# Corded robotic pool cleaner

**Who and why**
- For owners of private pools up to 12 × 6 m who are tired of vacuuming by hand.
- The brand sells online and ships by parcel. There is no dealer to repair a machine, so a broken or puzzling one comes back to us.

**What it must do**
- Clean the floor, and climb vertical walls up to the waterline.
- Travel at least 10 m a minute on the floor, over drain covers 10 mm high.
- Draw at least 14 m³/h through a clean filter and hold back silt from 80 microns up.
- Hold 1 kg of wet leaves, about 4 litres.
- Let the owner see how full it is without opening it.
- Be emptied without tools and without being turned over.
- Let the owner renew worn brushing surfaces at home, without tools.

**Limits**
- At most 480 × 450 × 340 mm, and 9 kg without cable.
- Runs from our existing poolside box: 30 V DC, 150 W.
- Uses our existing floating cable: 18 m long, 9 mm thick, three cores of 1.5 mm², one of them for data.
- Electrics to IP68, in 3 m of water.
- Chlorinated or salt water of 13 to 35 °C, and full sun at the poolside.
- One hand lifts it out while it is still full of water: 130 N on the handle.
- A 12 mm test finger must not reach any turning part of the pump.
- In its carton it survives a drop of 0.8 m.

**Business**
- 40,000 a year.
- A middle-priced product: cost matters, but a return costs more than a better part.
- The maker has moulding and assembly halls and a toolroom. Its suppliers offer machining, sheet metal, die casting, extrusion, rubber, foam, textiles, springs, cables, motors and electronics.

The designer's answer:

## What the pool asks

Three cases size the machine: holding on to a wall, stalling against an obstacle, and being lifted out full of water with 130 N on the handle.

Current is the tightest budget. At 30 V the box gives 5 A. An 80 W pump motor takes 3.2 A and two 15 W track motors take 0.8 A each, which leaves 0.2 A for electronics. The cable has 0.42 ohm (36 m × 0.0175 / 1.5), so it loses 2.1 V at 5 A. Its 18 m cover the pool's 13.4 m diagonal.

## A hull that floods

A sealed hull would keep all wiring dry. But one of 260 × 260 × 230 mm displaces 15.5 litres, or 152 N. At the 9 kg limit it floats with 64 N.

So the hull floods, and only a motor block of about 197 × 78 × 65 mm, with a dome for the pump motor, stays dry. Four foam floats, together about 1.3 litres at 0.2 g/cm³, add 10 N of lift. I estimate that 2 N of weight remains under water, still to be tested.

The pump's jet leaves upward and presses the machine down, or against a wall. At 16 m³/h through about 36.5 cm² it gives 1000 × 0.00444² / 0.00365 = 5.4 N. Holding 2 N on a wall then needs a friction of 0.37. Without floats the weight would be 12 N, over twice the jet's push.

## Tracks that touch first

Four plain wheels need two more motors or a belt for the second pair. A track is that belt, and it also carries power to the front brush. It reaches 214 mm from the middle, while the nose and cable relief end at 207 and the tail at 211. The treads therefore meet a wall first and climb it.

Each gearmotor gives 0.9 N m at 100 rpm. A 17-tooth pinion in a 54-tooth ring gear inside the rear wheel turns that into 31.5 rpm and 12.6 m a minute. If each brush half takes 0.3 N m, 0.3 N m is left for travel, or 15 N a side (0.3 × 54/17 / 0.06375).

There is no tensioner. The TPU loop is moulded 6 mm shorter than its path, for an estimated 25 N in each run. Two runs give 50 N, against the rated pull of 45 N, until the TPU relaxes.

## One pinion, six places

A separate brush motor would need another sealed shaft, and current that we don't have. Instead, every wheel has the same ring gear, and a pinion in it turns a brush half at 100 rpm. The brush tips run at 0.44 m/s, twice the track's speed.

One acetal pinion serves two drives and four brushes. At the motor's 2.4 N m peak its teeth see 141 N / (12 × 2 × 0.30) = 20 MPa.

Wheels and pinions run in plastic bearings that may stay wet. The steel 608 bearing sits inside the block, behind a twin-lip seal. A cross pin passes torque to the pinion's slot, and a bush in the side frame carries the tooth load, so that load stays off the seal.

## Leaves in, silt held

A tray under the belly gives a short water path, but the owner must turn 8 kg over to empty it. So the water climbs instead: through a 230 × 26 mm mouth, up a chimney, over a weir and into two nested baskets that lift out at the top. The inner mesh is 150 microns, the outer 60. The outer panels are open over about 540 cm² between their frames, so at 16 m³/h the water crosses them at 0.08 m/s. A rubber flap shuts the chimney when the flow stops.

The propeller, 68 mm in a 70 mm bore, stands behind both meshes, where leaves cannot reach it. It sits directly on the motor shaft. Its inlet skirt has 8 mm slots, and the widest way in through the outlet guide's ring is narrowed to 10.3 mm.

## Lid and handle

The lid is tinted clear polycarbonate, and an LED in the block lights the filter. A push of 15 N on the open lid's tip, 340 mm from the hinge, is 5 N m. The stop has a lever of at most 4.5 mm, so it bears over 1.1 kN. It therefore runs on both sides of each hinge lug.

The front trim is the handle, on four screws. The middle of the grip lies above them, so the pull pries at the upper two with about 90 N each (130 × 29 / 21 / 2). Three rubber flaps in the filter well let the water out once the machine is in air.

## Forty thousand mouldings

At this volume nearly every structural piece is injection moulded, so walls and ribs carry draft. Opaque outer skins are ASA for the sun, wet inner parts mostly PP, the chassis ABS and the dry block PC-ABS. Bearing and seal seats can't have draft, so they are bored after moulding. Meshes are die-cut and moulded into their frames. The motor brackets are stamped, and the output shafts turned from 316 and ground under the seal.

One side-frame moulding serves left and right. Two large mouldings never agree over 218 mm, so only the rear drive boss is round in its hole, 27.5 in 27.9. The front boss and four screws lie in slots with 1 mm of room each way. The price is a front brush that may lie slightly askew.

Bought parts are the motors, bearings, shaft seals, O-ring, connectors, cable with its relief, desiccant, pins and screws.

## Cable and board

The cable enters at the front right corner, where a screwed saddle squeezes its moulded tail. It runs inside the right wall to a sealed plug on the block. One board drives all three motors and throttles the pump while the tracks start or stall. No cable crosses a moving joint.

## Building and mending it

The block is closed at the bench, where it can be tested with air. Throat, block, cable, well, propeller and tower then go into the chassis from above, and the shell follows. Brushes, side frames, wheels and tracks go on from outside, then baskets and lid. Each brush mat is wrapped round its core and buttoned by four tabs, so the owner can change it in place.

## Check against the brief

The changes required below before release are not in the model yet, among them the soft lip at the canister's flange and the deeper baskets.

**Size, mass and supply.** Met: 428 × 400 × 304 mm (limit 480 × 450 × 340), 8.0 kg (limit 9), and 4.8 A for the motors at rated load (limit 5).

**Speed.** Met at the motors' rated speed: 12.6 m a minute against 10. Cable loss, 7 %, leaves about 11.7.

**Drain covers.** Met on new treads. The floor clears 14 mm. Left round, the side frames' gear guards would hang to 3.5 mm and have to ride over a 10 mm edge beside the tracks. So these and the brush guards are cut flat at 11 mm, which clears the edge by 1 mm and still covers the gear teeth. The 2.5 mm treads may wear by that same millimetre; then the tracks must be renewed. The wheels' bare rims, at 8.4 mm, roll over the edge; whether more grit reaches the gears is to be tested.

**Flow and walls.** To be tested, as is how well it cleans the floor. I estimate 16 to 18 m³/h against the 14 asked. At the waterline the machine loses buoyancy as it emerges. How far it may do so without slipping, also with the pump throttled, has to be calculated.

**Silt.** Missed in part. The 60 micron cloth holds back what comes up the chimney, provided that the canister's two foam seals hold. But the pump also draws some water from the hull past the cloth, mainly through a 1.2 mm gap between the canister's flange and the pump tower's deck. Before release, a soft lip must seal the flange to the deck and to the well's rim, on which it only rests. How the lip passes from the rim to the deck's edge, and how much squeeze the latch can bear, has still to be worked out. Foam rings close the well's holes round the motor's dome and light window. The well's air leaves through a 4 mm hole into the pump's outlet, above the propeller, because a hole in the deck would draw in unfiltered water.

**Debris.** The volume is missed: the inner basket holds about 3.5 litres to its brim. Before release, the baskets must become 30 mm deeper, which makes 4.2 litres (0.7 more over 230 cm²), and the machine then stands 334 mm high. The skin, lid, latch, well and pump tower have still to be redrawn for that. The top litre lies above the weir, so the 1 kg load is to be tested.

**Viewing, emptying and brush change.** Met for the last two: latch and lid open and the canister lifts out from above, all by hand, and the mats unbutton. Whether the tinted lid shows enough is to be tested.

**Test finger.** Met, with 10.3 and 8 mm openings for a 12 mm finger.

**IP68.** To be tested. At 3 m the block's floor sees about 0.7 × 0.03 × (78/3.2)² = 12.5 MPa.

**Lifting, pool water and sun.** To be tested. Of the 130 N, the machine's own 78 N leave 52 N for water, or 5.3 litres, and the well holds more. Its draining time needs a sum, and perhaps larger flaps.

**Carton drop.** To be tested. Hub caps and outlet collar stand furthest out, so the packing must bear on the body instead.

**Cost.** Not costed.

Two more weak spots remain. Above the rated pull a track's slack run goes loose, and sooner once the TPU has relaxed: the loop must be moulded shorter or get a tensioner. The shell at the lid's stop works close to its yield, by estimate, and needs a thicker wall or a longer lever there.

design.py (build123d, millimetres) builds the pieces and their assembly, and ends with product, the parts list, where each made piece names the folder of its shop programs. Its other words: bodies: what moves as one, the first standing still; joins: how the copies of a body hold; joints: a tree, each at 0 in the pose drawn; after: joints that move first; holds_by: the pair that keeps a setting, or hand, or load; stops: copies that meet at the end of a range; couples: gears, screws, belts and cables; rolls: how it runs on the floor; springs: their two ends; cables: drawn only; order: each copy with the way it comes from, and how far; show: about six seconds of the product at work; comes_out: pulls right out; along: threaded on before the wire is fixed; in_place: wound, tied or threaded where it sits; limbs: a latch, tab or flap that bends as part of its piece; carries: the load of its use; yearly: how many are made in a year; spec: the ratings, loads, sizes and flows of such a product; drives: what moves each axis; tools: tool points with their payload. Part 1 of 3:

FILE: design.py
"""Tracked robotic pool cleaner. x to its right, y forward, z up; the origin lies on the floor between the wheels."""
import functools
import math

from build123d import *


SIDES = (-1, 1)
DRAFT = 1.0
RIB_DRAFT, PIN_DRAFT = 0.6, 0.55

# Tracks and wheels
WHEEL_R = 62
TRACK_IN, TRACK_OUT = 149, 191
TRACK_BAND, TREAD_HEIGHT, TREADS = 3.5, 2.5, 50
WHEEL_GROOVES, RUN_TEETH, TOOTH_HEIGHT = 48, 35, 1.7  # the track's inner teeth, on a wheel and on a straight run
PITCH_R = WHEEL_R + TRACK_BAND / 2  # the band bends about its middle, so its teeth are spaced there
TOOTH_PITCH = 2 * math.pi * PITCH_R / WHEEL_GROOVES
WHEEL_Y = RUN_TEETH * TOOTH_PITCH / 2
TRACK_STRETCH = 6  # the moulded loop is so much shorter than its path: about 25 N in each run, which keeps it taut up to the motor's rated pull
TRACK_Y = WHEEL_Y - TRACK_STRETCH / 4
AXLE_Z = WHEEL_R + TRACK_BAND + TREAD_HEIGHT
WHEEL_X = 136  # inner face of wheels and pinions
WHEEL_WIDTH = TRACK_OUT - WHEEL_X
WHEEL_RIBS, WHEEL_LIP, WHEEL_WEB, WHEEL_FLOOR = 20, 4, 13.5, 44
CAP_R, CAP_Z, CAP_LEG_R, CAP_LEG_W = 36, 56, 28, 12
BUSH_D, STUB_D, BUSH_START = 24, 19, 4

# Gears: one pinion serves the two drives and the four brush halves
MODULE, RING_TEETH, PINION_TEETH, BACKLASH, GEAR_WIDTH = 2, 54, 17, 0.36, 12
CENTRES = MODULE * (RING_TEETH - PINION_TEETH) / 2
GEAR_RATIO = RING_TEETH / PINION_TEETH
HUB_D, HUB_BORE, HUB_LENGTH, HUB_SLOT, HUB_SLOT_DEPTH = 18, 11, 21.5, 3.3, 10
DRIVE_Y = CENTRES - WHEEL_Y

# Brushes
BRUSH_Z, BLADE_BEND, BRUSH_GUARD_R = 41, 1, 33  # the floor bends each blade's tip by BLADE_BEND
BRUSH_R = BRUSH_Z + BLADE_BEND
BRUSH_Y = WHEEL_Y + math.sqrt(CENTRES**2 - (AXLE_Z - BRUSH_Z) ** 2)
BRUSH_IN, BRUSH_LENGTH = 3.5, 127
CORE_R, MAT_R, MAT_STRETCH = 21, 23.5, 0.3
SEAM_ANGLE, SEAM, MAT_TABS = 123.5, (1.6, 4.6), (12, 44, 83, 115)  # the seam takes the place of row 0; its two edges, from that row's middle
TAB_NECK, TAB_HEAD, TAB_RISE, TAB_PLAY = 7, (-5.4, -2.2, 14), 2.2, 0.6
MAT_HOLES, MAT_HOLE_ROWS = (8, 60, 110), (11.5, 16.5)
BLADE_ROWS, BLADE_PITCH, BLADE_GAP, BLADE_WAVE = 18, 57, 20, 26
SUPPORT_SCREW_Y, SUPPORT_W, SUPPORT_STUB = 118, 15, 17

# Side frames and panels
FRAME_X, FRAME_WALL, CUP_R, CUP_DEPTH, FRAME_BOSS_D, FRAME_BOSS_IN = 132, 3, 64.5, 15.5, 24.5, 6
FRAME_SCREWS = [(e * y, z) for e in SIDES for y, z in ((WHEEL_Y, 108), (116, 37))]
FRAME_SEAT = 141
GUARD_FOOT = 11  # the guards of gears and brushes are cut flat here, to pass a 10 mm edge; the gear teeth end at 11.5
FRAME_SLOT = 1.6  # the rear drive boss locates the frame; the front one and the four screws lie in slots, so much longer than wide
DRIVE_BOSS_D, DRIVE_BOSS_IN, SLEEVE_D, SLEEVE_FLANGE = 27.5, 17.5, 22.4, (26, 1.5)  # a bush carries the drive pinion along its whole hub
PANEL_X, PANEL_DEPTH, PANEL_WALL, PANEL_HALF, PANEL_END, PANEL_SEAT = 189, 30, 2.4, 58.5, 108, 172
PANEL_SCREWS = [(e * 56, s * 36) for e in SIDES for s in SIDES]

# Chassis
CHASSIS_X, CHASSIS_WALL, FLOOR_Z, CHASSIS_TOP = 132, 3, 14, 117
CHASSIS_SIDE = [(127, FLOOR_Z), (127.8, 46), (131.5, 63), (149, 85), (169, 85), (170, CHASSIS_TOP)]
SEAT_Z = 21  # top of the screw cups in the floor
INTAKE_Y, INTAKE_L, INTAKE_W = 91, 230, 26
DRAIN_Y, DRAIN_PITCH, DRAIN_D, DRAINS = -58, 26, 17, 7
VENT_Z, VENT_PITCH, VENT_D, VENTS = 98, 16.7, 7, 11
WEEP_HOLES = [(s * x, y, d) for s in SIDES for x, y, d in ((15, 8, 7), (55, 6, 7), (90, 12, 7), (118, 6, 7), (116, -58, 10), (78, 28, 4.5), (44, 115, 5))] + [(0, 26, 4.5)]
CLIP_X, CLIP_W, CLIP_Y = 86, 24, 113  # two notches ahead of the intake take the throat's tabs
NOSE_SCREWS, LEDGE_Z = [(s * 60, 164) for s in SIDES], CHASSIS_SIDE[-2][1] + CHASSIS_WALL

# Skin: creases from the bottom up. Each runs from the middle of the rear, along the right side, to the middle of the front.
# Nose and tail stay behind the treads, so that the tracks meet a wall first and climb it.
LOW_CREASE = [(0, -210, 153), (82, -206, 153), (145, -193, 154), (163, -166, 156), (167, -100, 156), (170, -20, 154), (171, 50, 148), (168, 115, 147), (154, 166, 143), (141, 183, 135), (104, 201, 131), (0, 206, 131)]
SWEPT_CREASE = [(0, -182, 226), (62, -177, 226), (112, -167.5, 226), (126.5, -153, 225), (142, -100, 209), (160, -20, 180), (169.5, 50, 153), (167, 115, 152), (152, 166, 148), (139, 180, 141), (102, 192, 139), (0, 197, 139)]
HIGH_CREASE = [(0, -180, 250), (61, -175.5, 250), (110.5, -166, 250), (125, -151, 250), (136, -100, 245), (153, -20, 228), (164, 50, 208), (163, 115, 192), (150, 166, 182), (139, 184, 181), (98, 199, 181), (0, 205, 181)]
SKIN_TOP = [(0, -176, 295), (58, -171.5, 295), (104.5, -162, 295), (118, -147, 295), (119, -98, 295), (123, -40, 295), (128, 15, 295), (130, 55, 295), (127, 83, 295), (116, 102, 295), (86, 117, 295), (0, 124, 295)]
SKIRT_Z, SKIRT_FLARE = 88, 1.2
PILLOW = [2.5, 2.5, 3, 3, 1.5, 0.5, 0, 0, 0, 0, 0, 0]  # how far the slope between the two lower creases bulges
GILL = [(-154, 164), (-10, 160), (-10, 170), (-100, 204), (-151, 215)]  # y, z of the recess in each flank
GILL_FLOOR, GILL_SWEEP, GILL_LEAN, GILL_BEVEL = (168.8, -20, 158), 6.8, 14, 33
SHELL_WALL = 3
RIM = [(-230, 255), (-160, 255), (-90, 254.5), (-20, 252.5), (50, 249), (120, 244)]  # y, z of the shell's top
CHEEK = [(131, 244), (170, 182), (171.5, 138)]  # y, z of the wall behind the handle
SHELF_Z, BAY_Y, BAY_X = 138, 152, 86
HEM_Z, ARCH_Z = 99, 141
HATCH = [(106, -143), (122, -104), (131, -30), (137, 50), (134, 104), (120, 127), (80, 127), (79, 148)]
SHELL_SCREWS = [(s * 126, y) for s in SIDES for y in (-56, 62)]
SHELL_SEAT = 236
HANDLE_SCREWS = [(s * x, z) for s in SIDES for x, z in ((102, 172), (112, 151))]
HANDLE_BACK = 180
NOSE_PANEL, NOSE_PANEL_DEPTH = [(50, 107), (64, 131), (64, 140)], 0.7  # x, z of the sunk panel in the front skirt

# Grille
GRILLE = [(78, 171), (103, 226), (83, 245.5)]
SCOOP_MOUTH, SCOOP_ROOT = [(76, 177), (90, 216)], [(78, 174), (98, 222.5)]
SCOOP_Y, SCOOP_ROOT_Y, SCOOP_R = -205, -165, 400
CELL_X, CELL_Z, CELL_WEB = 14.8, 8.1, 1.7
GRILLE_SCREWS, GRILLE_SEAT = [(s * 30, -160) for s in SIDES], 243
SCOOP_SCREWS, SCOOP_SEAT, TAB_T = [(s * 67, 184) for s in SIDES], -186, 2.6

# Lid: y, height of the middle, x and height of the crease, height at x = 170
CROWN = [(-200, 263, 110, 263, 254), (-137, 271, 108, 269, 251), (-74, 276, 107, 272, 250), (-11, 278, 106, 272, 248), (52, 276, 105, 270, 246), (115, 267, 103, 262, 241), (178, 240, 101, 235, 221)]
LID_WALL, LID_GAP, LID_TONGUE_Z, LID_OPENS = 3, 0.8, 233, 100
BLEED_Y, BLEED_D = -11, 7  # at the crown's top: the filter's air leaves in five seconds, and what is drawn in here still passes both meshes
HINGE_Y, HINGE_Z, HINGE_R, HINGE_PIN, HINGE_PIN_LENGTH = -174.5, 262, 4.6, 5, 40
KNUCKLES, LUG_X, LUG_POCKET = [(11, 25.6), (40.4, 67)], (26, 40), (8, 2)  # a pocket from below cores out each lug's root
HEEL, STOP_W, STOP_HALF = 4.5, 2.1, 49  # the stop runs on both sides of each lug, where the lid bears 5 N m; then the robot tips
LATCH_Y, LATCH_Z, LATCH_HALF, LATCH_PIN, LATCH_OPENS = 151, 259, 46.5, 3, 11
LATCH_LEG_Y, CATCH_Z, CATCH_HALF = 163, 225, 30
SPRING_Y, SPRING_Z, SPRING_D, SPRING_WIRE, SPRING_FITTED, SPRING_FREE = 135, 252, 6, 0.6, 15, 19

# Pump
PUMP_Y, PUMP_BORE, PROP_Z, PROP_HEIGHT, PROP_BLADES, VANES = -85, 70, 184, 19, 4, 10
PROP_RISE = 8  # from a blade's leading edge to its trailing edge; this pitch suits the pump motor's rated torque
TOWER_Z, TOWER_TOP, DECK_R = 180, 265, 51.5
GUARD_Z, GUARD_SLOTS, GUARD_GAP, AIR_HOLE_D = 150, 18, 8, 4  # a slotted skirt round the motor's dome keeps fingers from the propeller
TOWER_SCREWS = [(58 * math.cos(math.radians(a)), PUMP_Y + 58 * math.sin(math.radians(a))) for a in (222, 270, 318)]
GUIDE_SCREWS = [(s * 45, PUMP_Y) for s in SIDES]

# Filter well and baskets
WELL_TOP, WELL_FLOOR, WELL_SHELF, WELL_WALL, WELL_LEAN = 224, 33, 113, 2.5, 2
WELL_X, WELL_FRONT, WELL_BACK, WELL_STEP = 116, 120, -89, -36
GUIDE_PLAY, GUIDE_RIB, GUIDE_RAMP = 0.7, 2.2, 40  # ramped ribs steer the canister's inlet over the throat
WELL_FEET = [(s * 92, y) for s in SIDES for y in (-10, 52)]
FLAP_X, FLAP_Y, FLAP_T, FLAP_OPENS = (-54, 0, 54), 22, 1.5, 70
PEG_D, PEG_HEIGHT, PEG_HOLE = 4.6, 1.25, 4.8  # a washer-head screw seats on each peg and squeezes the flap by a sixth
FLAP_SIZE, FLAP_HOLES = (48, 52), [(s * 14, -20) for s in SIDES]
# Four floats of rigid foam, 0.2 g/cm3, leave 2 N of weight under water, a third of the jet's push, so the tracks hold on a wall
REAR_FLOAT, SIDE_FLOAT = ((87, -124), (64, 66, 115), [0]), ((131.3, 15), (28, 130, 90), [-32, 32])  # middle, sizes, y of its pegs
FLOAT_PEG, FLOAT_STEP = 12, 68  # the front half of a rear float ends above the cable's plug
BASKET_X, BASKET_FRONT, BASKET_BACK, BASKET_STEP, BASKET_NOTCH = 107, 116, -82, -25, 55
BASKET_WALL, MESH_T, FLANGE_TOP, UPSTAND_TOP = 2, 0.3, WELL_TOP + 2.2, WELL_TOP + 18
GRIP_W, GRIP_FRONT, GRIP_SLOT, GRIP_RIB, GRIP_RIBS_X = 150, 146.5, (96, 21), 10, (51, 70)
EAR_Y, EAR_W, EAR_TOP, EAR_SLOT = 10, 56, 268, (42, 16)  # the coarse basket's two ears
SEAL_TOP, SEAL_GRIP, SEAL_LIP, SEAL_SQUEEZE, GASKET_HEIGHT, BEAD = UPSTAND_TOP + 5, 5, 2.7, 1.7, 5, 3  # the canister's two foam seals are squeezed by about 30 %
FINE, COARSE = (0, BASKET_FRONT, 42, 135), (6, 69, 48, 141)  # set in by, front, floor, floor of the wings
WEIR_Y, WEIR_Z, COARSE_TOP = 70.5, 198, UPSTAND_TOP + 1
THROAT_TOP, THROAT_L, THROAT_W, THROAT_PEGS = 48, 192, 30, [(x, INTAKE_Y - 9.2) for x in (-70, 0, 70)]
INTAKE_FLAP = (THROAT_L - 1.4, THROAT_W - 0.8)  # it stays inside the throat's edge
GASKET_OUT, GASKET_IN = (0, -1.6, THROAT_L + 14, THROAT_W + 12.6), (0, 0, THROAT_L - 1, THROAT_W - 1)  # middle and sizes

# Motor block
BLOCK_X, BLOCK_BACK, BLOCK_FRONT, BLOCK_FLOOR, BLOCK_TOP, BLOCK_WALL = 98.7, -125.4, -47.5, 33, 97.5, 3.2
BLOCK_FEET = [(s * 82, y) for s in SIDES for y in (-110, -78)]
BLOCK_SCREW_PITCH, BLOCK_SCREW_OUT = 43, 7  # five screws on each long side and one at each end keep the cover flat on its O-ring
BLOCK_SCREWS = [(k * BLOCK_SCREW_PITCH, y) for y in (BLOCK_BACK - BLOCK_SCREW_OUT, BLOCK_FRONT + BLOCK_SCREW_OUT) for k in range(-2, 3)]
BLOCK_SCREWS += [(s * (BLOCK_X + BLOCK_SCREW_OUT), (BLOCK_BACK + BLOCK_FRONT) / 2) for s in SIDES]
BLOCK_R, CORD, GLAND_DEPTH, GLAND_WIDTH, GLAND_LAND = 10.5, 3, 2.25, 4.1, 1.6  # the O-ring lies in a closed groove, stretched 1 % round its inner land
SHAFT_D, BEARING_D, BEARING_W, BEARING_X = 8, 22, 7, 97  # 608 bearing; the lip seals have the same sizes
SHAFT_START, SHAFT_END, COUPLING_D, CROSS_PIN_X, CROSS_PIN_LENGTH, SET_SCREW_X, SET_SCREW_D = 84, 124, 14, 119.5, 16, 89, 4
SEAL_LAND_D = SHAFT_D - 0.06  # the bearing slips over it without a mark
SEAT_D, SEAT_END = BEARING_D - 0.03, BEARING_X + 2 * BEARING_W + 1.5  # bored after moulding
GEARBOX_X, GEARBOX_D, GEARBOX_OFFSET, GEARBOX_PCD, MOTOR_SHAFT_D, MOTOR_FLAT = 80, 37, 7, 31, 6, 2.5
BRACKET_T, BRACKET_Z, BRACKET_SCREWS = 1.52, 45, [(71, -74), (71, -61)]
BOARD_Y, BOARD_Z, BOARD_SIZE, BOARD_HOLES = -86, 42, (122, 64, 1.6), [(s * 56, e * 27) for s in SIDES for e in SIDES]
BOARD_R = 3
BOARD_PLUGS = {"supply": (40, 25), "right": (18, 25), "left": (-2, 25), "pump": (-28, 25)}
PUMP_MOTOR_D, PUMP_PILOT_D, DOME_TOP, PUMP_SHAFT_END = 56, 18, 157, 200
PILOT_BORE, PUMP_SEAT_TOP = PUMP_PILOT_D + 0.06, DOME_TOP + BLOCK_WALL + BEARING_W + 1
PUMP_FEET = [(s * 37, PUMP_Y + e * 14) for s in SIDES for e in SIDES]
SOCKET_AT, SOCKET_D, WINDOW_AT = (72, -105.5), 16, (-53, -70)
DOME_SEAL, WINDOW_SEAL = (64, 70, 14.6), (9.4, 16, 12.2)  # bore, outside and height; the well's shelf squeezes both by about a sixth
TURRET_D, SOCKET_Z = 33.4, BLOCK_TOP + BLOCK_WALL + 18  # the socket stands high, so that its terminals and lead clear the gearbox

# Cable entry
RELIEF_X, RELIEF_Y, RELIEF_Z, RELIEF_TOP, RELIEF_D, TAIL_D, CABLE_D = 117, 198.5, 113, 186, 17, 13, 9
CRADLE_Y, TAIL_END, TAIL_SQUEEZE = 153, 145, 0.5
CLAMP_SCREWS, CLAMP_FOOT = [(RELIEF_X + s * 11, CRADLE_Y + 4.5) for s in SIDES], 3.6

# Thread-forming screws: clearance hole, pilot, boss
BIG_HOLE, BIG_PILOT, BIG_BOSS = 4.3, 3.1, 8.4
SMALL_HOLE, SMALL_PILOT, SMALL_BOSS = 3.2, 2.3, 6.4

SIDE_VIEW = Plane.YZ  # sketched in y, z; it grows along +x
REAR_VIEW = Plane.XZ  # sketched in x, z; it grows along -y


def tan(degrees):
    return math.tan(math.radians(degrees))


def polar(r, degrees):
    return r * math.cos(math.radians(degrees)), r * math.sin(math.radians(degrees))


def rect(x0, x1, y0, y1):
    x0, x1 = sorted((x0, x1))
    y0, y1 = sorted((y0, y1))
    return [(x0, y0), (x1, y0), (x1, y1), (x0, y1)]


def around(x, y, width, height):
    return rect(x - width / 2, x + width / 2, y - height / 2, y + height / 2)


def both(half):
    """A symmetric outline from its right half, listed from the bottom up."""
    return [*half, *((-x, y) for x, y in reversed(half))]


def outline_edges(points, z=0, inset=0, r=0):
    """The closed outline through points at height z, set in by inset, its corners rounded by r."""
    points = [Vector(*p) for p in points]
    if sum(a.cross(b).Z for a, b in zip(points, points[1:] + points[:1])) < 0:
        points.reverse()
    corners = []
    for a, b, c in zip(points[-1:] + points[:-1], points, points[1:] + points[:1]):
        u, v = (b - a).normalized(), (c - b).normalized()
        turn, middle = math.atan2(u.cross(v).Z, u.dot(v)), Vector(-u.Y - v.Y, u.X + v.X).normalized()
        b = b + middle * (inset / math.cos(turn / 2)) + Vector(0, 0, z)
        radius = r and max(r - math.copysign(1, turn) * inset, 0.6)
        run, rise = radius * abs(math.tan(turn / 2)), math.copysign(radius / math.cos(turn / 2) - radius, turn)
        corners.append((b - u * run, b + middle * rise, b + v * run))
    edges = []
    for this, after in zip(corners, corners[1:] + corners[:1]):
        edges += [Edge.make_three_point_arc(*this)] if r else []
        edges.append(Edge.make_line(this[2], after[0]))
    return edges


def outline(*sizes, **more):
    return Wire(outline_edges(*sizes, **more))


def drafted_face(a, b):
    """The plane or cone between two matching edges."""
    if a.geom_type == GeomType.LINE:
        return Face(Wire.make_polygon([a @ 0, a @ 1, b @ 1, b @ 0]))
    if (a.arc_center - b.arc_center).cross(a.normal()).length > 1e-6:
        return Face.make_surface_from_curves(a, b)
    return Face.revolve(Edge.make_line(a @ 0, b @ 0), math.degrees(a.length / a.radius), Axis(a.arc_center, (a % 0).cross(a % 0.5)))


def pad(points, z0, z1, draft=0, r=0, inset=0, on=Plane.XY):
    """An outline extruded from z0 to z1 of the plane on; its walls lean in by draft toward z1."""
    base, top = outline_edges(points, z0, inset, r), outline_edges(points, z1, inset + abs(z1 - z0) * tan(draft), r)
    return Solid(Shell([Face(Wire(base)), Face(Wire(top)), *map(drafted_face, base, top)])).moved(on.location)


def post(d, z0, z1, at=(0, 0), draft=0, on=Plane.XY):
    """A round boss or hole of diameter d at z0; it narrows by draft toward z1."""
    base, high = Plane((*at, z0), x_dir=(1, 0, 0), z_dir=(0, 0, z1 - z0)), abs(z1 - z0)
    solid = Solid.make_cone(d / 2, d / 2 - high * tan(draft), high, base) if draft else Solid.make_cylinder(d / 2, high, base)
    return solid.moved(on.location)


def oblong(d, z0, z1, at, draft=0, on=Plane.XY):
    """A boss or slot of width d at z0, longer by FRAME_SLOT along x of the plane on; it narrows by draft toward z1."""
    with BuildPart() as slot:
        with BuildSketch(Plane((*at, z0), x_dir=(1, 0, 0), z_dir=(0, 0, z1 - z0))):
            SlotCenterToCenter(FRAME_SLOT, d)
        extrude(amount=abs(z1 - z0), taper=draft)
    return slot.part.solid().moved(on.location)


def pilot(d, mouth, end, at, on=Plane.XY):
    """The cored hole in which a screw forms its thread."""
    return post(d, mouth, end, at, PIN_DRAFT, on)


def turned(profile, at=(0, 0), on=Plane.XY):
    """A profile of (radius, height) revolved about z."""
    return Solid.revolve(Face(Wire.make_polygon([(r, 0, z) for r, z in profile])), 360, Axis.Z).moved(on.location * Pos(*at))


def across(profile, half=300):
    """A side profile of (y, z) extruded across the robot."""
    return pad(profile, -half, half, on=SIDE_VIEW)


def cut(*solids):
    add(list(solids), mode=Mode.SUBTRACT)


def keep(solid):
    add(solid, mode=Mode.INTERSECT)


def involute(teeth, tip, root, thicker, z):
    """The outline of a 20 degree spur gear at height z, a tooth on +x; for a ring gear, of its gaps."""
    pitch = MODULE * teeth / 2
    base, inv = pitch * math.cos(math.radians(20)), lambda a: math.tan(a) - a
    half = lambda r: math.degrees((math.pi * MODULE / 2 + thicker) / 2 / pitch + inv(math.radians(20)) - inv(math.acos(min(base / r, 1))))
    start, edges = max(base, root), []
    for k in range(teeth):
        at = lambda r, way, n=k: (*polar(r, 360 * n / teeth + way * half(r)), z)
        radii = (start, (start + tip) / 2, tip)
        edges += [Edge.make_line(at(root, -1), at(start, -1))] if root < start else []
        edges += [Edge.make_three_point_arc(*(at(r, -1) for r in radii)), Edge.make_line(at(tip, -1), at(tip, 1)), Edge.make_three_point_arc(*(at(r, 1) for r in radii[::-1]))]
        edges += [Edge.make_line(at(start, 1), at(root, 1))] if root < start else []
        edges.append(Edge.make_line(at(root, 1), at(root, -1, k + 1)))
    return Wire(edges)


def gear(teeth, tip, root, thicker, width):
    """Teeth from z = 0 to width, with their draft."""
    lean = width * tan(RIB_DRAFT)
    return Solid.make_loft([involute(teeth, tip, root, thicker, 0), involute(teeth, tip - lean, root - lean, thicker - 2 * lean, width)], ruled=True)


# ---------------------------------------------------------------- the skin, from which shell, grille, handle and lid are cut


def crease(half, inset=0, z=None):
    """A crease all round the robot: rear, corner, side, corner, front. inset moves it into the wall."""
    def runs(p):
        flip = lambda points: [Vector(-q.X, q.Y, q.Z) for q in reversed(points)]
        return [flip(p[1:3]) + p[:3], p[3:9], p[9:] + flip(p[9:11]), flip(p[3:9])]

    def splines(p):
        steps = ([0, 0.9, 2, 3.1, 4], [0, 1, 2.1, 3.1, 4, 4.7], [0, 0.7, 2, 3.3, 4], [0, 0.7, 1.6, 2.6, 3.7, 4.7])
        return [Edge.make_spline(run, parameters=t) for run, t in zip(runs(p), steps)]

    points = [Vector(x, y, h if z is None else z) for x, y, h in half]
    rear, side, front, _ = splines(points)
    ways = [e.tangent_at(p) for e, p in zip([rear] * 3 + [side] * 6 + [front] * 3, points)]
    sink = 0.35 * inset if z is None else 0
    long = splines([p + Vector(-w.Y, w.X).normalized() * inset - Vector(0, 0, sink) for p, w in zip(points, ways)])
    edges = []
    for a, b in zip(long, long[1:] + long[:1]):
        reach = (b @ 0 - a @ 1).length * 0.37
        edges += [a, Edge.make_bezier(a @ 1, a @ 1 + (a % 1) * reach, b @ 0 - (b % 0) * reach, b @ 0)]
    return Wire(edges)


@functools.cache
def skin(inset=0):
    skirt = crease(LOW_CREASE, inset - SKIRT_FLARE, SKIRT_Z - inset)
    belly = [(Vector(a) + Vector(b)) / 2 for a, b in zip(LOW_CREASE, SWEPT_CREASE)]
    belly = [tuple(p + Vector(p.X, p.Y).normalized() * bulge) for p, bulge in zip(belly, PILLOW)]
    low, middle, swept, high, top = (crease(c, inset) for c in (LOW_CREASE, belly, SWEPT_CREASE, HIGH_CREASE, SKIN_TOP))
    bands = [Shell.make_loft([skirt, low], ruled=True), Shell.make_loft([low, middle, swept]), Shell.make_loft([swept, high, top], ruled=True)]
    return Solid(Shell([Face(skirt), Face(top), *(face for band in bands for face in band.faces())]))


def gill(s, inset=0):
    """The recess under the swept crease: a flat floor, bevelled below and behind."""
    (x0, y0, z0), reach = GILL_FLOOR, 16
    floor_x = lambda y, z: x0 + (y - y0) * tan(GILL_SWEEP) - (z - z0) * tan(GILL_LEAN) - 1.03 * inset
    floor = [edge @ 0 for edge in outline_edges(GILL, inset=-inset / 2)]
    flare = [(-reach * tan(GILL_BEVEL + 15), -reach * tan(GILL_BEVEL)), (0, -reach * tan(GILL_BEVEL)), (0, 0), (0, 0), (-reach * tan(GILL_BEVEL + 15), 0)]
    inner = [(s * floor_x(p.X, p.Y), p.X, p.Y) for p in floor]
    outer = [(s * (floor_x(p.X + dy, p.Y + dz) + reach), p.X + dy, p.Y + dz) for p, (dy, dz) in zip(floor, flare)]
    return Solid.make_loft([Wire.make_polygon(inner), Wire.make_polygon(outer)], ruled=True)


@functools.cache
def under_rim(lift=0):
    """All that lies below the shell's top."""
    top = Edge.make_spline([(-300, y, z + lift) for y, z in RIM], [(0, 1, 0), (0, 1, -0.1)])
    corners = [top @ 1, (-300, 300, RIM[-1][1] + lift), (-300, 300, 60), (-300, RIM[0][0], 60), top @ 0]
    return Solid.extrude(Face(Wire([top, *(Edge.make_line(a, b) for a, b in zip(corners, corners[1:]))])), (600, 0, 0))


def under_hem(lift=0):
    """All that lies below the shell's lower edge, which arches over the tracks."""
    hem, arch = HEM_Z + lift, ARCH_Z + lift
    with BuildPart() as room:
        add(pad(both([(300, 0), (300, arch), (166, arch), (160, arch - 5), (141, arch - 14), (117, hem)]), 0, 300, on=REAR_VIEW))
        add(pad(both([(300, 0), (300, arch), (152, arch), (141, arch - 15), (106, hem)]), 0, -300, on=REAR_VIEW))
        add([pad(rect(s * 140, s * 300, -140, 156), 0, arch) for s in SIDES])
    return room.part


def nose(back=0):
    """What the handle and the hand take from the front of the skin; back moves its walls into the shell."""
    (y0, z0), knee, foot = CHEEK
    wall = [(y0 - (knee[0] - y0) / 2, z0 + (z0 - knee[1]) / 2), knee, foot]
    with BuildPart() as room:
        add(pad([*wall, (280, SHELF_Z), (280, wall[0][1])], -300, 300, inset=-back, on=SIDE_VIEW))
        cut(pad(rect(-BAY_X, BAY_X, 60, BAY_Y + 1), 190, 280, DRAFT, inset=back))
        add(pad(rect(-BAY_X - 4, BAY_X + 4, BAY_Y + 1 + (190 - SHELF_Z + back) * tan(DRAFT), 250), SHELF_Z - back, 270, -DRAFT, inset=-back))
    return room.part


def shell_body(inset=0):
    with BuildPart() as body:
        add(skin(inset))
        keep(under_rim(-inset))
        cut(nose(inset), *(gill(s, inset) for s in SIDES))
    return body.part


def grille_prism(inset=0):
    return pad(both(GRILLE), 152, 240, r=7, inset=inset, on=REAR_VIEW)


def shell_cups(inset=0):
    return [post(13.4 - 2 * inset, SHELL_SEAT + inset, 270, at, -DRAFT) for at in SHELL_SCREWS]


def shell_front_holes():
    catch = pad(rect(-CATCH_HALF - 1, CATCH_HALF + 1, CATCH_Z - 8, CATCH_Z), 6 - BAY_Y, -260, on=REAR_VIEW)
    return [catch, *(post(BIG_HOLE, -160, -260, at, on=REAR_VIEW) for at in HANDLE_SCREWS)]


def cheek_y(z):
    (y0, z0), (y1, z1) = CHEEK[1:]
    return y0 + (y1 - y0) * (z - z0) / (z1 - z0)


def handle_seat_y(z):
    """The flat inside the cheek wall on which a handle screw bears."""
    return cheek_y(z - 5) - SHELL_WALL


def handle_seats():
    return [pad(rect(x - 5, x + 5, 160, handle_seat_y(z)), z - 5, z + 5) for x, z in HANDLE_SCREWS]


def relief_notch():
    return pad(rect(RELIEF_X - TAIL_D / 2 - 1, RELIEF_X + TAIL_D / 2 + 1, 80, RELIEF_Z + TAIL_D + 6), -178, -220, r=7, on=REAR_VIEW)


def on_heel(height, angle=0):
    """A point on the rear face of the lid's heel, with the lid opened by angle."""
    (c, s), back = polar(1, angle), height * tan(DRAFT) - HINGE_R
    return HINGE_Y + back * c - height * s, HINGE_Z + back * s + height * c


def nose_cups(inset=0):
    return [post(13.4 - 2 * inset, CHASSIS_TOP + inset, SHELF_Z + inset / 2 - 1, at, -DRAFT) for at in NOSE_SCREWS]


def make_shell():
    rim_z = RIM[0][1]
    with BuildPart() as shell:
        add(shell_body())
        cut(shell_body(SHELL_WALL))
        cut(under_hem())
        with BuildPart(mode=Mode.SUBTRACT):  # the hatch, less the tabs of the screw cups
            add(pad(both(HATCH), 238, 280, r=6))
            cut(*(pad(around(x + math.copysign(9, x), y, 35, 17), 225, 290, r=8) for x, y in SHELL_SCREWS))
        with BuildPart():
            add(shell_cups())
            keep(under_rim(-1))
        cut(*shell_cups(2.3), *(post(BIG_HOLE, 225, 250, at) for at in SHELL_SCREWS))
        cut(grille_prism(), *shell_front_holes())
        cut(*handle_seats())
        with BuildPart(mode=Mode.SUBTRACT):
            add(pad(both(NOSE_PANEL), -185, -215, r=3, on=REAR_VIEW))
            cut(skin(NOSE_PANEL_DEPTH))
        cut(post(RELIEF_D + 2, 90, 150, (RELIEF_X, RELIEF_Y), -DRAFT), relief_notch())
        # Screw cups in the grip's floor, and bosses for the grille
        add(nose_cups())
        cut(*nose_cups(2.3), *(post(BIG_HOLE, CHASSIS_TOP, SHELF_Z, at) for at in NOSE_SCREWS))
        add([post(SMALL_BOSS, GRILLE_SEAT, rim_z - 2, at, -RIB_DRAFT) for at in GRILLE_SCREWS])
        cut(*(pilot(SMALL_PILOT, GRILLE_SEAT, rim_z - 3.2, at) for at in GRILLE_SCREWS))
        for x, z in SCOOP_SCREWS:  # tabs behind the grille's sill
            sill, back = GRILLE[0][1], SCOOP_SEAT + TAB_T
            add(pad([(-200, sill - 2.8), (back, sill - 2.8), (back, z + 4.5), (SCOOP_SEAT, z + 4.5), (SCOOP_SEAT, sill), (-200, sill)], x - 5, x + 5, on=SIDE_VIEW))
            cut(post(SMALL_HOLE, -SCOOP_SEAT, -back, (x, z), on=REAR_VIEW))
        toe, instep = on_heel(HEEL, LID_OPENS), on_heel(HEEL - STOP_W, LID_OPENS)  # the ridge that stops the open lid
        add(across([(toe[0], rim_z - 1), (instep[0], rim_z - 3), (instep[0] + 0.6, rim_z - 1), instep, toe], STOP_HALF))
        for s in SIDES:  # hinge lugs
            with BuildSketch(SIDE_VIEW.offset(s * LUG_X[0])):
                with Locations((HINGE_Y, HINGE_Z)):
                    Circle(HINGE_R)
                Polygon((HINGE_Y - HINGE_R, HINGE_Z), toe, (toe[0], rim_z - 1), (HINGE_Y + HINGE_R + 0.2, rim_z - 1), (HINGE_Y + HINGE_R, HINGE_Z), align=None)
                with Locations((HINGE_Y, HINGE_Z)):
                    Circle(HINGE_PIN / 2 - 0.02, mode=Mode.SUBTRACT)
            extrude(amount=s * (LUG_X[1] - LUG_X[0]))
            cut(pad(around(s * sum(LUG_X) / 2, HINGE_Y + 0.8, *LUG_POCKET), rim_z - SHELL_WALL - 1, HINGE_Z - HINGE_PIN / 2 - SHELL_WALL, DRAFT, 0.8))
    return shell.part


def scoop(inset=0, depth=None):
    """The scoop that stands out of the grille; its mouth is bowed like the rear wall."""
    with BuildPart() as body:
        ends = [outline(both(half), -y, inset, 6).moved(REAR_VIEW.location) for half, y in ((SCOOP_MOUTH, SCOOP_Y - 1), (SCOOP_ROOT, SCOOP_ROOT_Y + inset))]
        add(Solid.make_loft(ends, ruled=True))
        keep(scoop_bow(inset if depth is None else depth))
    return body.part


def scoop_bow(depth):
    return post(2 * (SCOOP_R - depth), 150, 260, (0, SCOOP_Y + SCOOP_R))


def cell(column, z):
    """One flattened hexagon of the honeycomb."""
    x, high = column * CELL_X, (CELL_Z - CELL_WEB) / 2
    flat, tip = 0.34 * CELL_X - CELL_WEB / 3, 0.66 * CELL_X - 0.7 * CELL_WEB
    return [(x + tip, z), (x + flat, z + high), (x - flat, z + high), (x - tip, z), (x - flat, z - high), (x + flat, z - high)]


def make_grille():
    wall, top_row = 2.3, 232
    with BuildSketch() as mouth:
        add([Face(outline(cell(c, 203 + CELL_Z * (row + c % 2 / 2)))) for c in range(-6, 7) for row in range(-4, 2)])
        add(Face(outline(both(SCOOP_MOUTH), 0, 3.6, 6)), mode=Mode.INTERSECT)
    cells = [f for f in mouth.faces() if f.area > 14 and f.bounding_box().size.Y > 2]
    with BuildPart() as grille:
        add(grille_prism(0.25))
        keep(skin(-0.5))
        add(scoop())
        with BuildPart(mode=Mode.SUBTRACT):
            add(scoop(wall, 3.8))
        cut(skin(wall))
        with BuildPart(mode=Mode.SUBTRACT):  # the honeycomb lies behind the scoop's frame
            add(pad(both(SCOOP_MOUTH), 180, 230, r=6, inset=2.6, on=REAR_VIEW))
            cut(scoop_bow(1.4))
        cut(*(Solid.extrude(f.moved(REAR_VIEW.offset(187).location), (0, -30, 0)) for f in cells))
        cut(*(pad(cell(c, top_row - c % 2 * CELL_Z / 2), 160, 190, on=REAR_VIEW) for c in range(-5, 6)))
        cut(*(pad(cell(c, top_row - CELL_Z), 160, 190, on=REAR_VIEW) for c in range(-4, 5, 2)))
        with BuildPart(mode=Mode.SUBTRACT):  # the top row is only embossed
            add([pad(cell(c, top_row + c % 2 * CELL_Z / 2), 160, 190, on=REAR_VIEW) for c in (-6, -5, -3, -1, 1, 3, 5, 6)])
            cut(skin(0.3))
        for x, y in GRILLE_SCREWS:  # ears under the shell's ledge
            add(pad(around(x, GRILLE_SEAT - 1.3, 12, 2.9), 178, -y - 5, PIN_DRAFT, on=REAR_VIEW))
            cut(post(SMALL_HOLE, 235, 250, (x, y)))
        add([post(SMALL_BOSS, 197.5, -SCOOP_SEAT, at, RIB_DRAFT, REAR_VIEW) for at in SCOOP_SCREWS])
        cut(*(pilot(SMALL_PILOT, -SCOOP_SEAT, 195, at, REAR_VIEW) for at in SCOOP_SCREWS))
    return grille.part


def handle_openings(grow=0):
    """The gap for the hand above the bar, and the grip under it."""
    above = pad(both([(82, 196), (104, 246), (104, 262)]), -120, -230, -DRAFT, 10, 1 - grow, REAR_VIEW)
    below = pad(both([(104, 110), (104, 132), (80, 165)]), -120, -230, -DRAFT, 10, 1 - grow, REAR_VIEW)
    return [above, below]


def handle_body(inset=0):
    with BuildPart() as body:
        add(skin(inset))
        keep(pad(rect(-200, 200, SHELF_Z + 1.6, RIM[-1][1] - 0.2), -100, -230, 0.5, inset=inset - 0.4, on=REAR_VIEW))
        cut(*handle_openings(inset), pad(around(RELIEF_X, 140, RELIEF_D + 3, 112), 10 - RELIEF_Y + inset, -240, -3, 9.5, -inset, REAR_VIEW))
    return body.part


def behind_handle(shift=0):
    """All that lies behind the handle's parting."""
    (y0, z0), knee, _ = CHEEK
    wall = [(y0 - (knee[0] - y0) / 2, z0 + (z0 - knee[1]) / 2), knee, (cheek_y(100), 100)]
    with BuildPart() as room:
        add(across([*((y + shift, z) for y, z in wall), (0, 100), (0, wall[0][1])]))
        add(pad(both([(104, 100), (104, HANDLE_BACK - 16), (76, HANDLE_BACK + shift)]), 100, 215))
    return room.part


def make_handle():
    with BuildPart() as handle:
        add(handle_body())
        cut(handle_body(SHELL_WALL))
        cut(behind_handle(0.2))
        with BuildPart():  # bosses
            add([post(BIG_BOSS, -cheek_y(z - 4.2), -230, (x, z), -RIB_DRAFT, REAR_VIEW) for x, z in HANDLE_SCREWS])
            keep(skin(1.5))
        with BuildPart(mode=Mode.SUBTRACT):
            add([pilot(BIG_PILOT, -170, -230, at, REAR_VIEW) for at in HANDLE_SCREWS])
            keep(skin(SHELL_WALL - 0.4))
    return handle.part


@functools.cache
def crown(inset=0):
    """All that lies under the lid's top: a bowed middle panel between two bevels."""
    sections = []
    for y, middle, x, edge, out in CROWN:
        sink = inset * (1.15 if y > 150 else 1)
        p = [Vector(u, y, z - sink) for u, z in ((170, 200), (170, out), (x, edge), (0, middle), (-x, edge), (-170, out), (-170, 200))]
        sections.append(Wire([Edge.make_line(*p[:2]), Edge.make_line(*p[1:3]), Edge.make_spline(p[2:5]), Edge.make_line(*p[4:6]), Edge.make_line(*p[5:]), Edge.make_line(p[6], p[0])]))
    return Solid.make_loft(sections)


def collar(inset=0):
    """The bell round the outlet."""
    r = PUMP_BORE / 2 + 2 - inset
    with BuildPart() as bell:
        with BuildSketch(Plane.XZ):
            with BuildLine():
                foot = Spline((r + 18, 270 - inset / 2), (r + 5, 280 - inset / 2), (r, 294), tangents=((-1, 0.55), (-0.06, 1)))
                Polyline(foot @ 1, (r - 0.5, 307 + inset), (0, 307 + inset), (0, 266 - inset), (r + 18, 266 - inset), foot @ 0)
            make_face()
        revolve()
    return bell.part.moved(Pos(0, PUMP_Y))


def lid_body(inset=0):
    with BuildPart() as body:
        add(skin(inset))
        keep(crown(inset))
        add(collar(inset))
    return body.part


def under_lid(lift=0):
    """All that lies below the lid's edge, which drops between the handle's cheeks."""
    with BuildPart() as room:
        add(under_rim(LID_GAP + lift))
        add(pad(rect(-200, 200, -230, HINGE_Y + 7), 200, HINGE_Z - 4.7 + lift))
        for s in SIDES:
            cut(pad([(s * (LATCH_HALF + 2), LID_TONGUE_Z + lift), (s * 94, LID_TONGUE_Z + lift), (s * 101, 250), (s * (LATCH_HALF + 1), 250)], -BAY_Y - 1.5, -200, on=REAR_VIEW))
    return room.part


def collar_mouth():
    return across([(PUMP_Y - 48, 277.5), (PUMP_Y + 42, 305.5), (PUMP_Y + 42, 320), (PUMP_Y - 48, 320)], 50)


def spring_cup(inset=0):
    return post(SPRING_D + 4.6 - 2 * inset, SPRING_Z - 2 + inset, 280, (0, SPRING_Y), -DRAFT)


def bleed_hole():
    return post(BLEED_D, 270, 285, (0, BLEED_Y), -DRAFT)


def lid_lug_slots():
    return [pad(rect(s * KNUCKLES[0][1], s * KNUCKLES[1][0], -200, HINGE_Y + HINGE_R + 2.5), 250, 290) for s in SIDES]


def lid_bores(s):
    return [post(HINGE_PIN + 0.3, s * (KNUCKLES[0][0] + 1.5), s * 200, (HINGE_Y, HINGE_Z), on=SIDE_VIEW), post(LATCH_PIN + 0.25, s * (LATCH_HALF - 13), s * 200, (LATCH_Y, LATCH_Z), on=SIDE_VIEW)]


def lid_without_bores():
    with BuildPart() as lid:
        add(lid_body())
        cut(lid_body(LID_WALL))
        cut(under_lid(), collar_mouth())
        with BuildPart():  # the rib that presses the canister's seal, and the cup of the latch's spring
            add(basket_plan(0.2, SEAL_TOP - SEAL_SQUEEZE, 290, -0.5))
            cut(basket_plan(1.8, SEAL_TOP - SEAL_SQUEEZE - 0.6, 291, 0.5))
            add(spring_cup())
            keep(crown(1.5))
        cut(spring_cup(2), bleed_hole())
        with BuildPart(mode=Mode.SUBTRACT):  # the rear edge is rounded about the hinge, to pass the stop
            add(pad(rect(-KNUCKLES[1][1], KNUCKLES[1][1], -200, HINGE_Y), 250, HINGE_Z))
            cut(post(2 * HINGE_R - 0.4, -100, 100, (HINGE_Y, HINGE_Z), on=SIDE_VIEW))
        add(across([on_heel(0), (HINGE_Y - 1.8, HINGE_Z), (HINGE_Y, HINGE_Z + HEEL), on_heel(HEEL)], STOP_HALF))
        for s in SIDES:
            add([post(2 * HINGE_R, s * x0, s * x1, (HINGE_Y, HINGE_Z), on=SIDE_VIEW) for x0, x1 in KNUCKLES])
            with BuildSketch(SIDE_VIEW.offset(s * (LATCH_HALF - 3.3))):  # the latch's lug
                with Locations((LATCH_Y, LATCH_Z)):
                    Circle(3.3)
                    Polygon((-3.3, 0), (-3.6, -5), (3.6, -8.5), (3.3, 0), align=None)
            extrude(amount=-s * 8)
        cut(*lid_lug_slots())
    return lid.part


def make_lid():
    with BuildPart() as lid:
        add(lid_without_bores())
        cut(*(bore for s in SIDES for bore in lid_bores(s)))
    return lid.part


LATCH_PLATE = [(100, 278.4), (152, 266.5), (166, 255), (178, 237)]  # y, z of its outer face


def latch_body(inset=0):
    with BuildPart() as body:
        add(pad([*LATCH_PLATE, (179, 200), (LATCH_PLATE[0][0], 200)], -60, 60, inset=inset, on=SIDE_VIEW))
        keep(pad(both([(LATCH_HALF + 0.5, 127 - 10 * inset), (LATCH_HALF + 0.5, 160), (40, 177.6)]), 220, 280, RIB_DRAFT, 5, inset))
    return body.part


def under_latch():
    return across([(100, 200), (100, 269.2), (133, 269.2), (146, 259), (151, 255.6), (154.5, 251.4), (166, 238.5), (171, 232), (200, 232), (200, 200)])


def latch_bore(s):
    """The pin slips into the left wall; its knurl bites in the right one."""
    return post(LATCH_PIN + (0.15 if s < 0 else -0.04), s * (LATCH_HALF - 3), s * 90, (LATCH_Y, LATCH_Z), on=SIDE_VIEW)


def make_latch():
    leg, wall = LATCH_LEG_Y, 2.6
    with BuildPart() as latch:
        add(latch_body())
        cut(latch_body(wall))
        cut(under_latch())
        with BuildPart():  # the leg and its hook, which has a lead-in underneath and clicks in when the hand presses the lid home
            add(pad(rect(-38, 38, leg - 0.4, leg + 2.8), 254.8, CATCH_Z - 11, PIN_DRAFT))
            add(pad([(leg + 1, CATCH_Z - 0.3), (BAY_Y - 2.5, CATCH_Z - 0.3), (BAY_Y - 2.5, CATCH_Z - 1.3), (BAY_Y + 1.5, CATCH_Z - 4.2), (leg + 1, CATCH_Z - 4.2)], -CATCH_HALF, CATCH_HALF, on=SIDE_VIEW))
        add(post(SPRING_D + 1, SPRING_Z + SPRING_FITTED, SPRING_Z + SPRING_FITTED + 2.2, (0, SPRING_Y)))
        cut(*(latch_bore(s) for s in SIDES))
    return latch.part


# ---------------------------------------------------------------- running gear; z points outward in each piece


def on_track(share):
    """A place on the track's inside, a share of the loop on from its rear tip, as measured along the band's middle; y points out of the loop."""
    run, bend = 2 * TRACK_Y, math.pi * PITCH_R
    lower, distance = divmod(2 * (run + bend) * share - bend / 2, run + bend)
    place = Pos(min(distance, run) - TRACK_Y, 0) * Rot(0, 0, -math.degrees(max(distance - run, 0) / PITCH_R)) * Pos(0, WHEEL_R)
    return Rot(0, 0, 180 * lower) * place


def make_track():
    """Drawn as it is moulded, so each end lies a little way into its wheel. Stretched on, its teeth have the wheels' pitch."""
    width, teeth = TRACK_OUT - TRACK_IN, WHEEL_GROOVES + 2 * RUN_TEETH
    tread = Solid.make_loft([outline(around(0, width / 2, w, length), h) for w, length, h in ((6, width - 0.6, TRACK_BAND - 0.3), (2.6, width - 7, TRACK_BAND + TREAD_HEIGHT))], ruled=True)
    with BuildPart() as track:
        with BuildSketch():
            SlotCenterToCenter(2 * TRACK_Y, 2 * (WHEEL_R + TRACK_BAND))
            SlotCenterToCenter(2 * TRACK_Y, 2 * WHEEL_R, mode=Mode.SUBTRACT)
        extrude(amount=width)
        with BuildSketch():
            with Locations([on_track(k / teeth) for k in range(teeth)]):
                Polygon((-1.8, 0.5), (-1.1, -TOOTH_HEIGHT), (1.1, -TOOTH_HEIGHT), (1.8, 0.5), align=None)
        extrude(amount=width - WHEEL_LIP - 0.5)
        with Locations([on_track(k / TREADS) for k in range(TREADS)]):
            add(tread.moved(Pos(0, 0, width) * Rot(-90, 0, 0)))
    return track.part


def wheel_windows():
    return [pad(around(s * (CAP_LEG_R - 1.6), 0, 5.4, CAP_LEG_W + 1), WHEEL_FLOOR - 4, WHEEL_FLOOR + 1) for s in SIDES]


def make_wheel():
    r, width, web, floor = WHEEL_R, WHEEL_WIDTH, WHEEL_WEB, WHEEL_FLOOR
    lip, bore, pitch = width - WHEEL_LIP, BUSH_D / 2 + 0.2, MODULE * RING_TEETH / 2
    with BuildPart() as wheel:
        with BuildSketch(Plane.XZ):
            Polygon(
                (40, 0), (r - 2.5, 0), (r - 1.9, lip), (r, lip), (r, width - 0.8), (r - 0.8, width), (r - 3.6, width), (r - 4.6, web + 2.8),  # rim
                (r - 10.6, web + 2.8), (r - 11.4, 44), (CAP_R + 1.6, CAP_Z), (CAP_R - 1, CAP_Z), (CAP_R - 1.4, floor),  # cone
                (bore, floor), (bore - 0.4, BUSH_START), (bore + 2, BUSH_START), (bore + 2.8, floor - 2.8),  # hub
                (CAP_R - 1.2, floor - 2.8), (CAP_R - 0.9, web), (CAP_R + 0.8, web), (CAP_R + 1.3, CAP_Z - 3.3),  # thrust ring behind the pinions
                (r - 13.8, 42.8), (r - 13.2, web), (40, web - 1), align=None)
        revolve()
        with BuildPart(mode=Mode.SUBTRACT):  # the ring gear
            add(gear(RING_TEETH, pitch + 1.25 * MODULE, pitch - 0.8 * MODULE, BACKLASH / 2 + 0.3, web))
            cut(post(2 * BUSH_D, 0, web))
        with PolarLocations(0, WHEEL_GROOVES, 180 / WHEEL_GROOVES):  # lands between the track's teeth
            add(pad(rect(r - 3, r - 0.05, -1.8, 1.8), lip + 0.5, web + 1, RIB_DRAFT))
        with BuildPart() as rib:
            add(pad(rect(39, r - 3, -1.05, 1.05), web + 2, width - 1, RIB_DRAFT))
            cut(turned([(0, 0), (r - 12, 0), (r - 12.5, 43.4), (CAP_R + 1, CAP_Z - 1.2), (0, CAP_Z)]))
            keep(turned([(0, 0), (r, 0), (r, width - 0.5), (0, width - 6)]))
        with PolarLocations(0, WHEEL_RIBS):
            add(rib.part)
        cut(*wheel_windows())
    return wheel.part

def make_hub_cap():
    r, leg, catch = CAP_R, CAP_LEG_R, WHEEL_FLOOR - 2.9 - CAP_Z
    with BuildPart() as cap:
        with BuildSketch(Plane.XZ):
            with BuildLine():
                dome = Spline((r, 1.5), (r - 8, 6.2), (10, 8), tangents=((-0.6, 1), (-1, 0.03)))
                dimple = TangentArc((0, 6.8), dome @ 1, tangent=(1, 0))
                under = Spline((r - 3.2, 1), (r - 9, 4.2), (10, 5.8), tangents=((-0.6, 1), (-1, 0.03)))
                Polyline(dimple @ 0, (0, 4.7), under @ 1)
                Polyline(under @ 0, (r - 3, -3), (r - 1.5, -3), (r - 1.3, 0), (r, 0), dome @ 0)
            make_face()
        revolve()
        for s in SIDES:  # snap legs, ramped both ways so that the cap can be prised off
            profile = [(leg - 1.3, 5.6), (leg - 0.7, catch - 3.5), (leg + 0.7, catch - 3.5), (leg + 1.7, catch - 1.1), (leg + 1.7, catch - 0.55), (leg + 1, catch + 0.1), (leg + 1, -4), (leg + 1.7, -3.4), (leg + 1.8, 4.3)]
            with BuildPart():
                add(pad([(s * x, z) for x, z in profile], -CAP_LEG_W, CAP_LEG_W, on=REAR_VIEW))
                keep(pad(around(0, 0, 2 * r, CAP_LEG_W + 0.2), 6, catch - 4, RIB_DRAFT))
    return cap.part


def make_wheel_bush():
    r, bore, top = BUSH_D / 2, STUB_D / 2 + 0.15, WHEEL_FLOOR + 0.3
    with BuildPart() as bush:
        with BuildSketch(Plane.XZ):
            Polygon((bore, BUSH_START), (r - 0.8, BUSH_START), (r - 0.4, BUSH_START + 0.5), (r, top), (r + 4, top), (r + 4, top + 2.6), (BIG_HOLE / 2, top + 2.6), (BIG_HOLE / 2, top), (bore - 0.42, top), align=None)
        revolve()
    return bush.part


def make_pinion():
    pitch, r = MODULE * PINION_TEETH / 2, HUB_D / 2
    with BuildPart() as pinion:
        add(gear(PINION_TEETH, pitch + MODULE, pitch - 1.25 * MODULE, -BACKLASH / 2, GEAR_WIDTH))
        cut(post(23.4, 3, GEAR_WIDTH + 1, draft=-DRAFT))
        add(turned([(0, -HUB_LENGTH), (r - 0.7, -HUB_LENGTH), (r - 0.2, 0.5 - HUB_LENGTH), (r, 0), (r - 0.4, 3), (r - 0.6, WHEEL_WEB - 0.3), (0, WHEEL_WEB - 0.3)]))
        cut(post(HUB_BORE, -HUB_LENGTH, WHEEL_WEB, draft=-PIN_DRAFT))
        cut(pad(around(0, 0, 30, HUB_SLOT), HUB_SLOT_DEPTH - HUB_LENGTH, -HUB_LENGTH - 1, -RIB_DRAFT))
    return pinion.part


def row_angle(row):
    return row * 360 / BLADE_ROWS


def make_brush_core():
    """z runs from the robot's middle outward. The support's stub enters one end, the pinion's hub the other."""
    long, mid, bore = BRUSH_LENGTH, BRUSH_LENGTH / 2, HUB_D / 2 + 0.25
    end, belly = FRAME_X - FRAME_BOSS_IN - 0.5 - BRUSH_IN, CORE_R + mid * tan(PIN_DRAFT)
    with BuildPart() as core:
        with BuildSketch(Plane.XZ):
            Polygon((0, mid - 1.2), (bore - 0.6, mid - 1.2), (bore, 0), (bore + 1.5, 0), (bore + 2.1, mid - 1.2), (CORE_R - 2.2, mid - 1.2), (CORE_R - 1.6, 0), (CORE_R, 0), (belly, mid), (CORE_R, long), (CORE_R - 1.6, long),
                    (CORE_R - 2.2, mid + 1.2), (bore + 2.1, mid + 1.2), (bore + 1.5, end), (bore, end), (bore - 0.6, mid + 1.2), (0, mid + 1.2), align=None)
        revolve()
        add(pad(around(0, 0, 2 * bore + 1.6, 3.9), mid, end - 1.5, PIN_DRAFT))  # the blade that the pinion's slot drives
        with PolarLocations(0, 4, 45):
            add([pad(rect(bore + 0.4, CORE_R - 0.4, -1.15, 1.15), mid, z, PIN_DRAFT) for z in (2, end - 2)])
        with PolarLocations(0, 1, SEAM_ANGLE):  # the key lies in the mat's seam, between two tabs, and drives it
            add([pad(rect(CORE_R - 1.2, MAT_R - 0.4, *SEAM), mid, z, PIN_DRAFT) for z in (MAT_TABS[1] + TAB_NECK, MAT_TABS[2] - TAB_NECK)])
    return core.part


def mat_blades():
    """The angle of each blade's row, and the blade, which stands along x. Their gaps wander along the axis and sweep debris sideways."""
    for row in range(1, BLADE_ROWS):
        gap = BLADE_PITCH + 2 - polar(BLADE_WAVE, SEAM_ANGLE + row_angle(row))[0]
        for k in range(-2, 3):
            z0, z1 = max(gap + k * BLADE_PITCH + BLADE_GAP / 2, 0.5), min(gap + (k + 1) * BLADE_PITCH - BLADE_GAP / 2, BRUSH_LENGTH - 0.5)
            if z1 - z0 > 8:
                ends = [outline(rect(-t / 2, t / 2, z0 + d, z1 - d), r) for t, d, r in ((2.4, 0, MAT_R - 1), (1.5, 0.8, BRUSH_R - 0.6), (0.6, 1.2, BRUSH_R))]
                yield row_angle(row), Solid.make_loft(ends, ruled=True).moved(SIDE_VIEW.location)


def mat_tab(z, grow=0):
    """A T-headed tab that reaches across the seam; grown, the notch into which it is buttoned."""
    (tip, chin, width), root = TAB_HEAD, SEAM[1] + (-1 if grow else 1.8)
    neck, head = TAB_NECK / 2 + grow, width / 2 + grow
    return pad([(u, z + v) for v, u in both([(neck, root), (neck, chin + grow), (head, chin + grow), (head - 1, tip - grow)])], 15, 30, on=SIDE_VIEW)


def make_brush_mat():
    """It is wrapped round the core and buttoned by four tabs, so a worn one is changed in place, without tools."""
    # Moulded rolled up, in a tool that opens four ways, instead of flat
    (_, chin, width), tabs = TAB_HEAD, [mat_tab(z) for z in MAT_TABS]
    with BuildPart() as raised:  # the tabs, and the shoulders behind which their heads catch
        add([*tabs, *(pad(rect(chin + TAB_PLAY, SEAM[0], z - width / 2 - 3, z + width / 2 + 3), 15, 30, on=SIDE_VIEW) for z in MAT_TABS)])
        keep(turned(rect(MAT_R - 0.5, MAT_R + TAB_RISE, 0, BRUSH_LENGTH)))
    with BuildPart() as slit:
        add([pad(rect(*SEAM, -1, BRUSH_LENGTH + 1), 15, 30, on=SIDE_VIEW), *(mat_tab(z, TAB_PLAY) for z in MAT_TABS)])
        cut(*tabs)
    with BuildPart() as mat:
        add(turned(rect(CORE_R - MAT_STRETCH, MAT_R, 0, BRUSH_LENGTH)))
        add([blade.rotate(Axis.Z, angle) for angle, blade in mat_blades()])
        add(raised.part)
        cut(slit.part)
        cut(*(post(3.2, 15, 30, (0, z), on=SIDE_VIEW).rotate(Axis.Z, row_angle(row)) for z in MAT_HOLES for row in MAT_HOLE_ROWS))
    return mat.part


def make_brush_support():
    """Drawn at the front. Its foot lies in a pocket of the chassis's floor."""
    y, z, foot = BRUSH_Y, BRUSH_Z, SUPPORT_SCREW_Y
    with BuildPart() as support:
        with BuildSketch(SIDE_VIEW):
            Polygon((127.5, SEAT_Z - 3), (135, SEAT_Z - 3), (y + 4, z - 12), (y - 4, z + 12), (128.2, 45), align=None)
            with Locations((y, z)):
                Circle(14)
        extrude(amount=1.5, both=True)
        add(pad(rect(foot - 7, 133, SEAT_Z - 3, SEAT_Z), -SUPPORT_W / 2, SUPPORT_W / 2, on=SIDE_VIEW))
        for s in SIDES:
            add(post(21, 0, s * (BRUSH_IN - 0.4), (y, z), 2 * DRAFT, SIDE_VIEW))
            add(post(HUB_D + 0.1, 0, s * SUPPORT_STUB, (y, z), DRAFT, SIDE_VIEW))
            cut(post(14, s * 0.8, s * 30, (y, z), -DRAFT, SIDE_VIEW))
        cut(post(BIG_HOLE, 10, 25, (0, foot)))
    return support.part


def brush_bearings():
    return [(e * BRUSH_Y, BRUSH_Z - AXLE_Z) for e in SIDES]


def drive_bearings():
    return [(e * DRIVE_Y, 0) for e in SIDES]


THRUST_Z = WHEEL_X - FRAME_X - 0.3  # the faces behind the pinions, from the frame's back
SLEEVE_SEAT = THRUST_Z - SLEEVE_FLANGE[1]


def make_pinion_bush():
    """Its bore tapers like the pinion's hub, with 0.25 of play."""
    with BuildPart() as bush:
        add([post(SLEEVE_D + 0.06, SLEEVE_SEAT, 0.6 - DRIVE_BOSS_IN, draft=PIN_DRAFT), post(SLEEVE_FLANGE[0], SLEEVE_SEAT, THRUST_Z)])
        add(post(SLEEVE_D - 0.31, 0.6 - DRIVE_BOSS_IN, -DRIVE_BOSS_IN, draft=30))
        cut(post(HUB_D + 0.25, THRUST_Z, -DRIVE_BOSS_IN, draft=PIN_DRAFT), post(HUB_D + 1.2, THRUST_Z, THRUST_Z - 1, draft=45))
    return bush.part
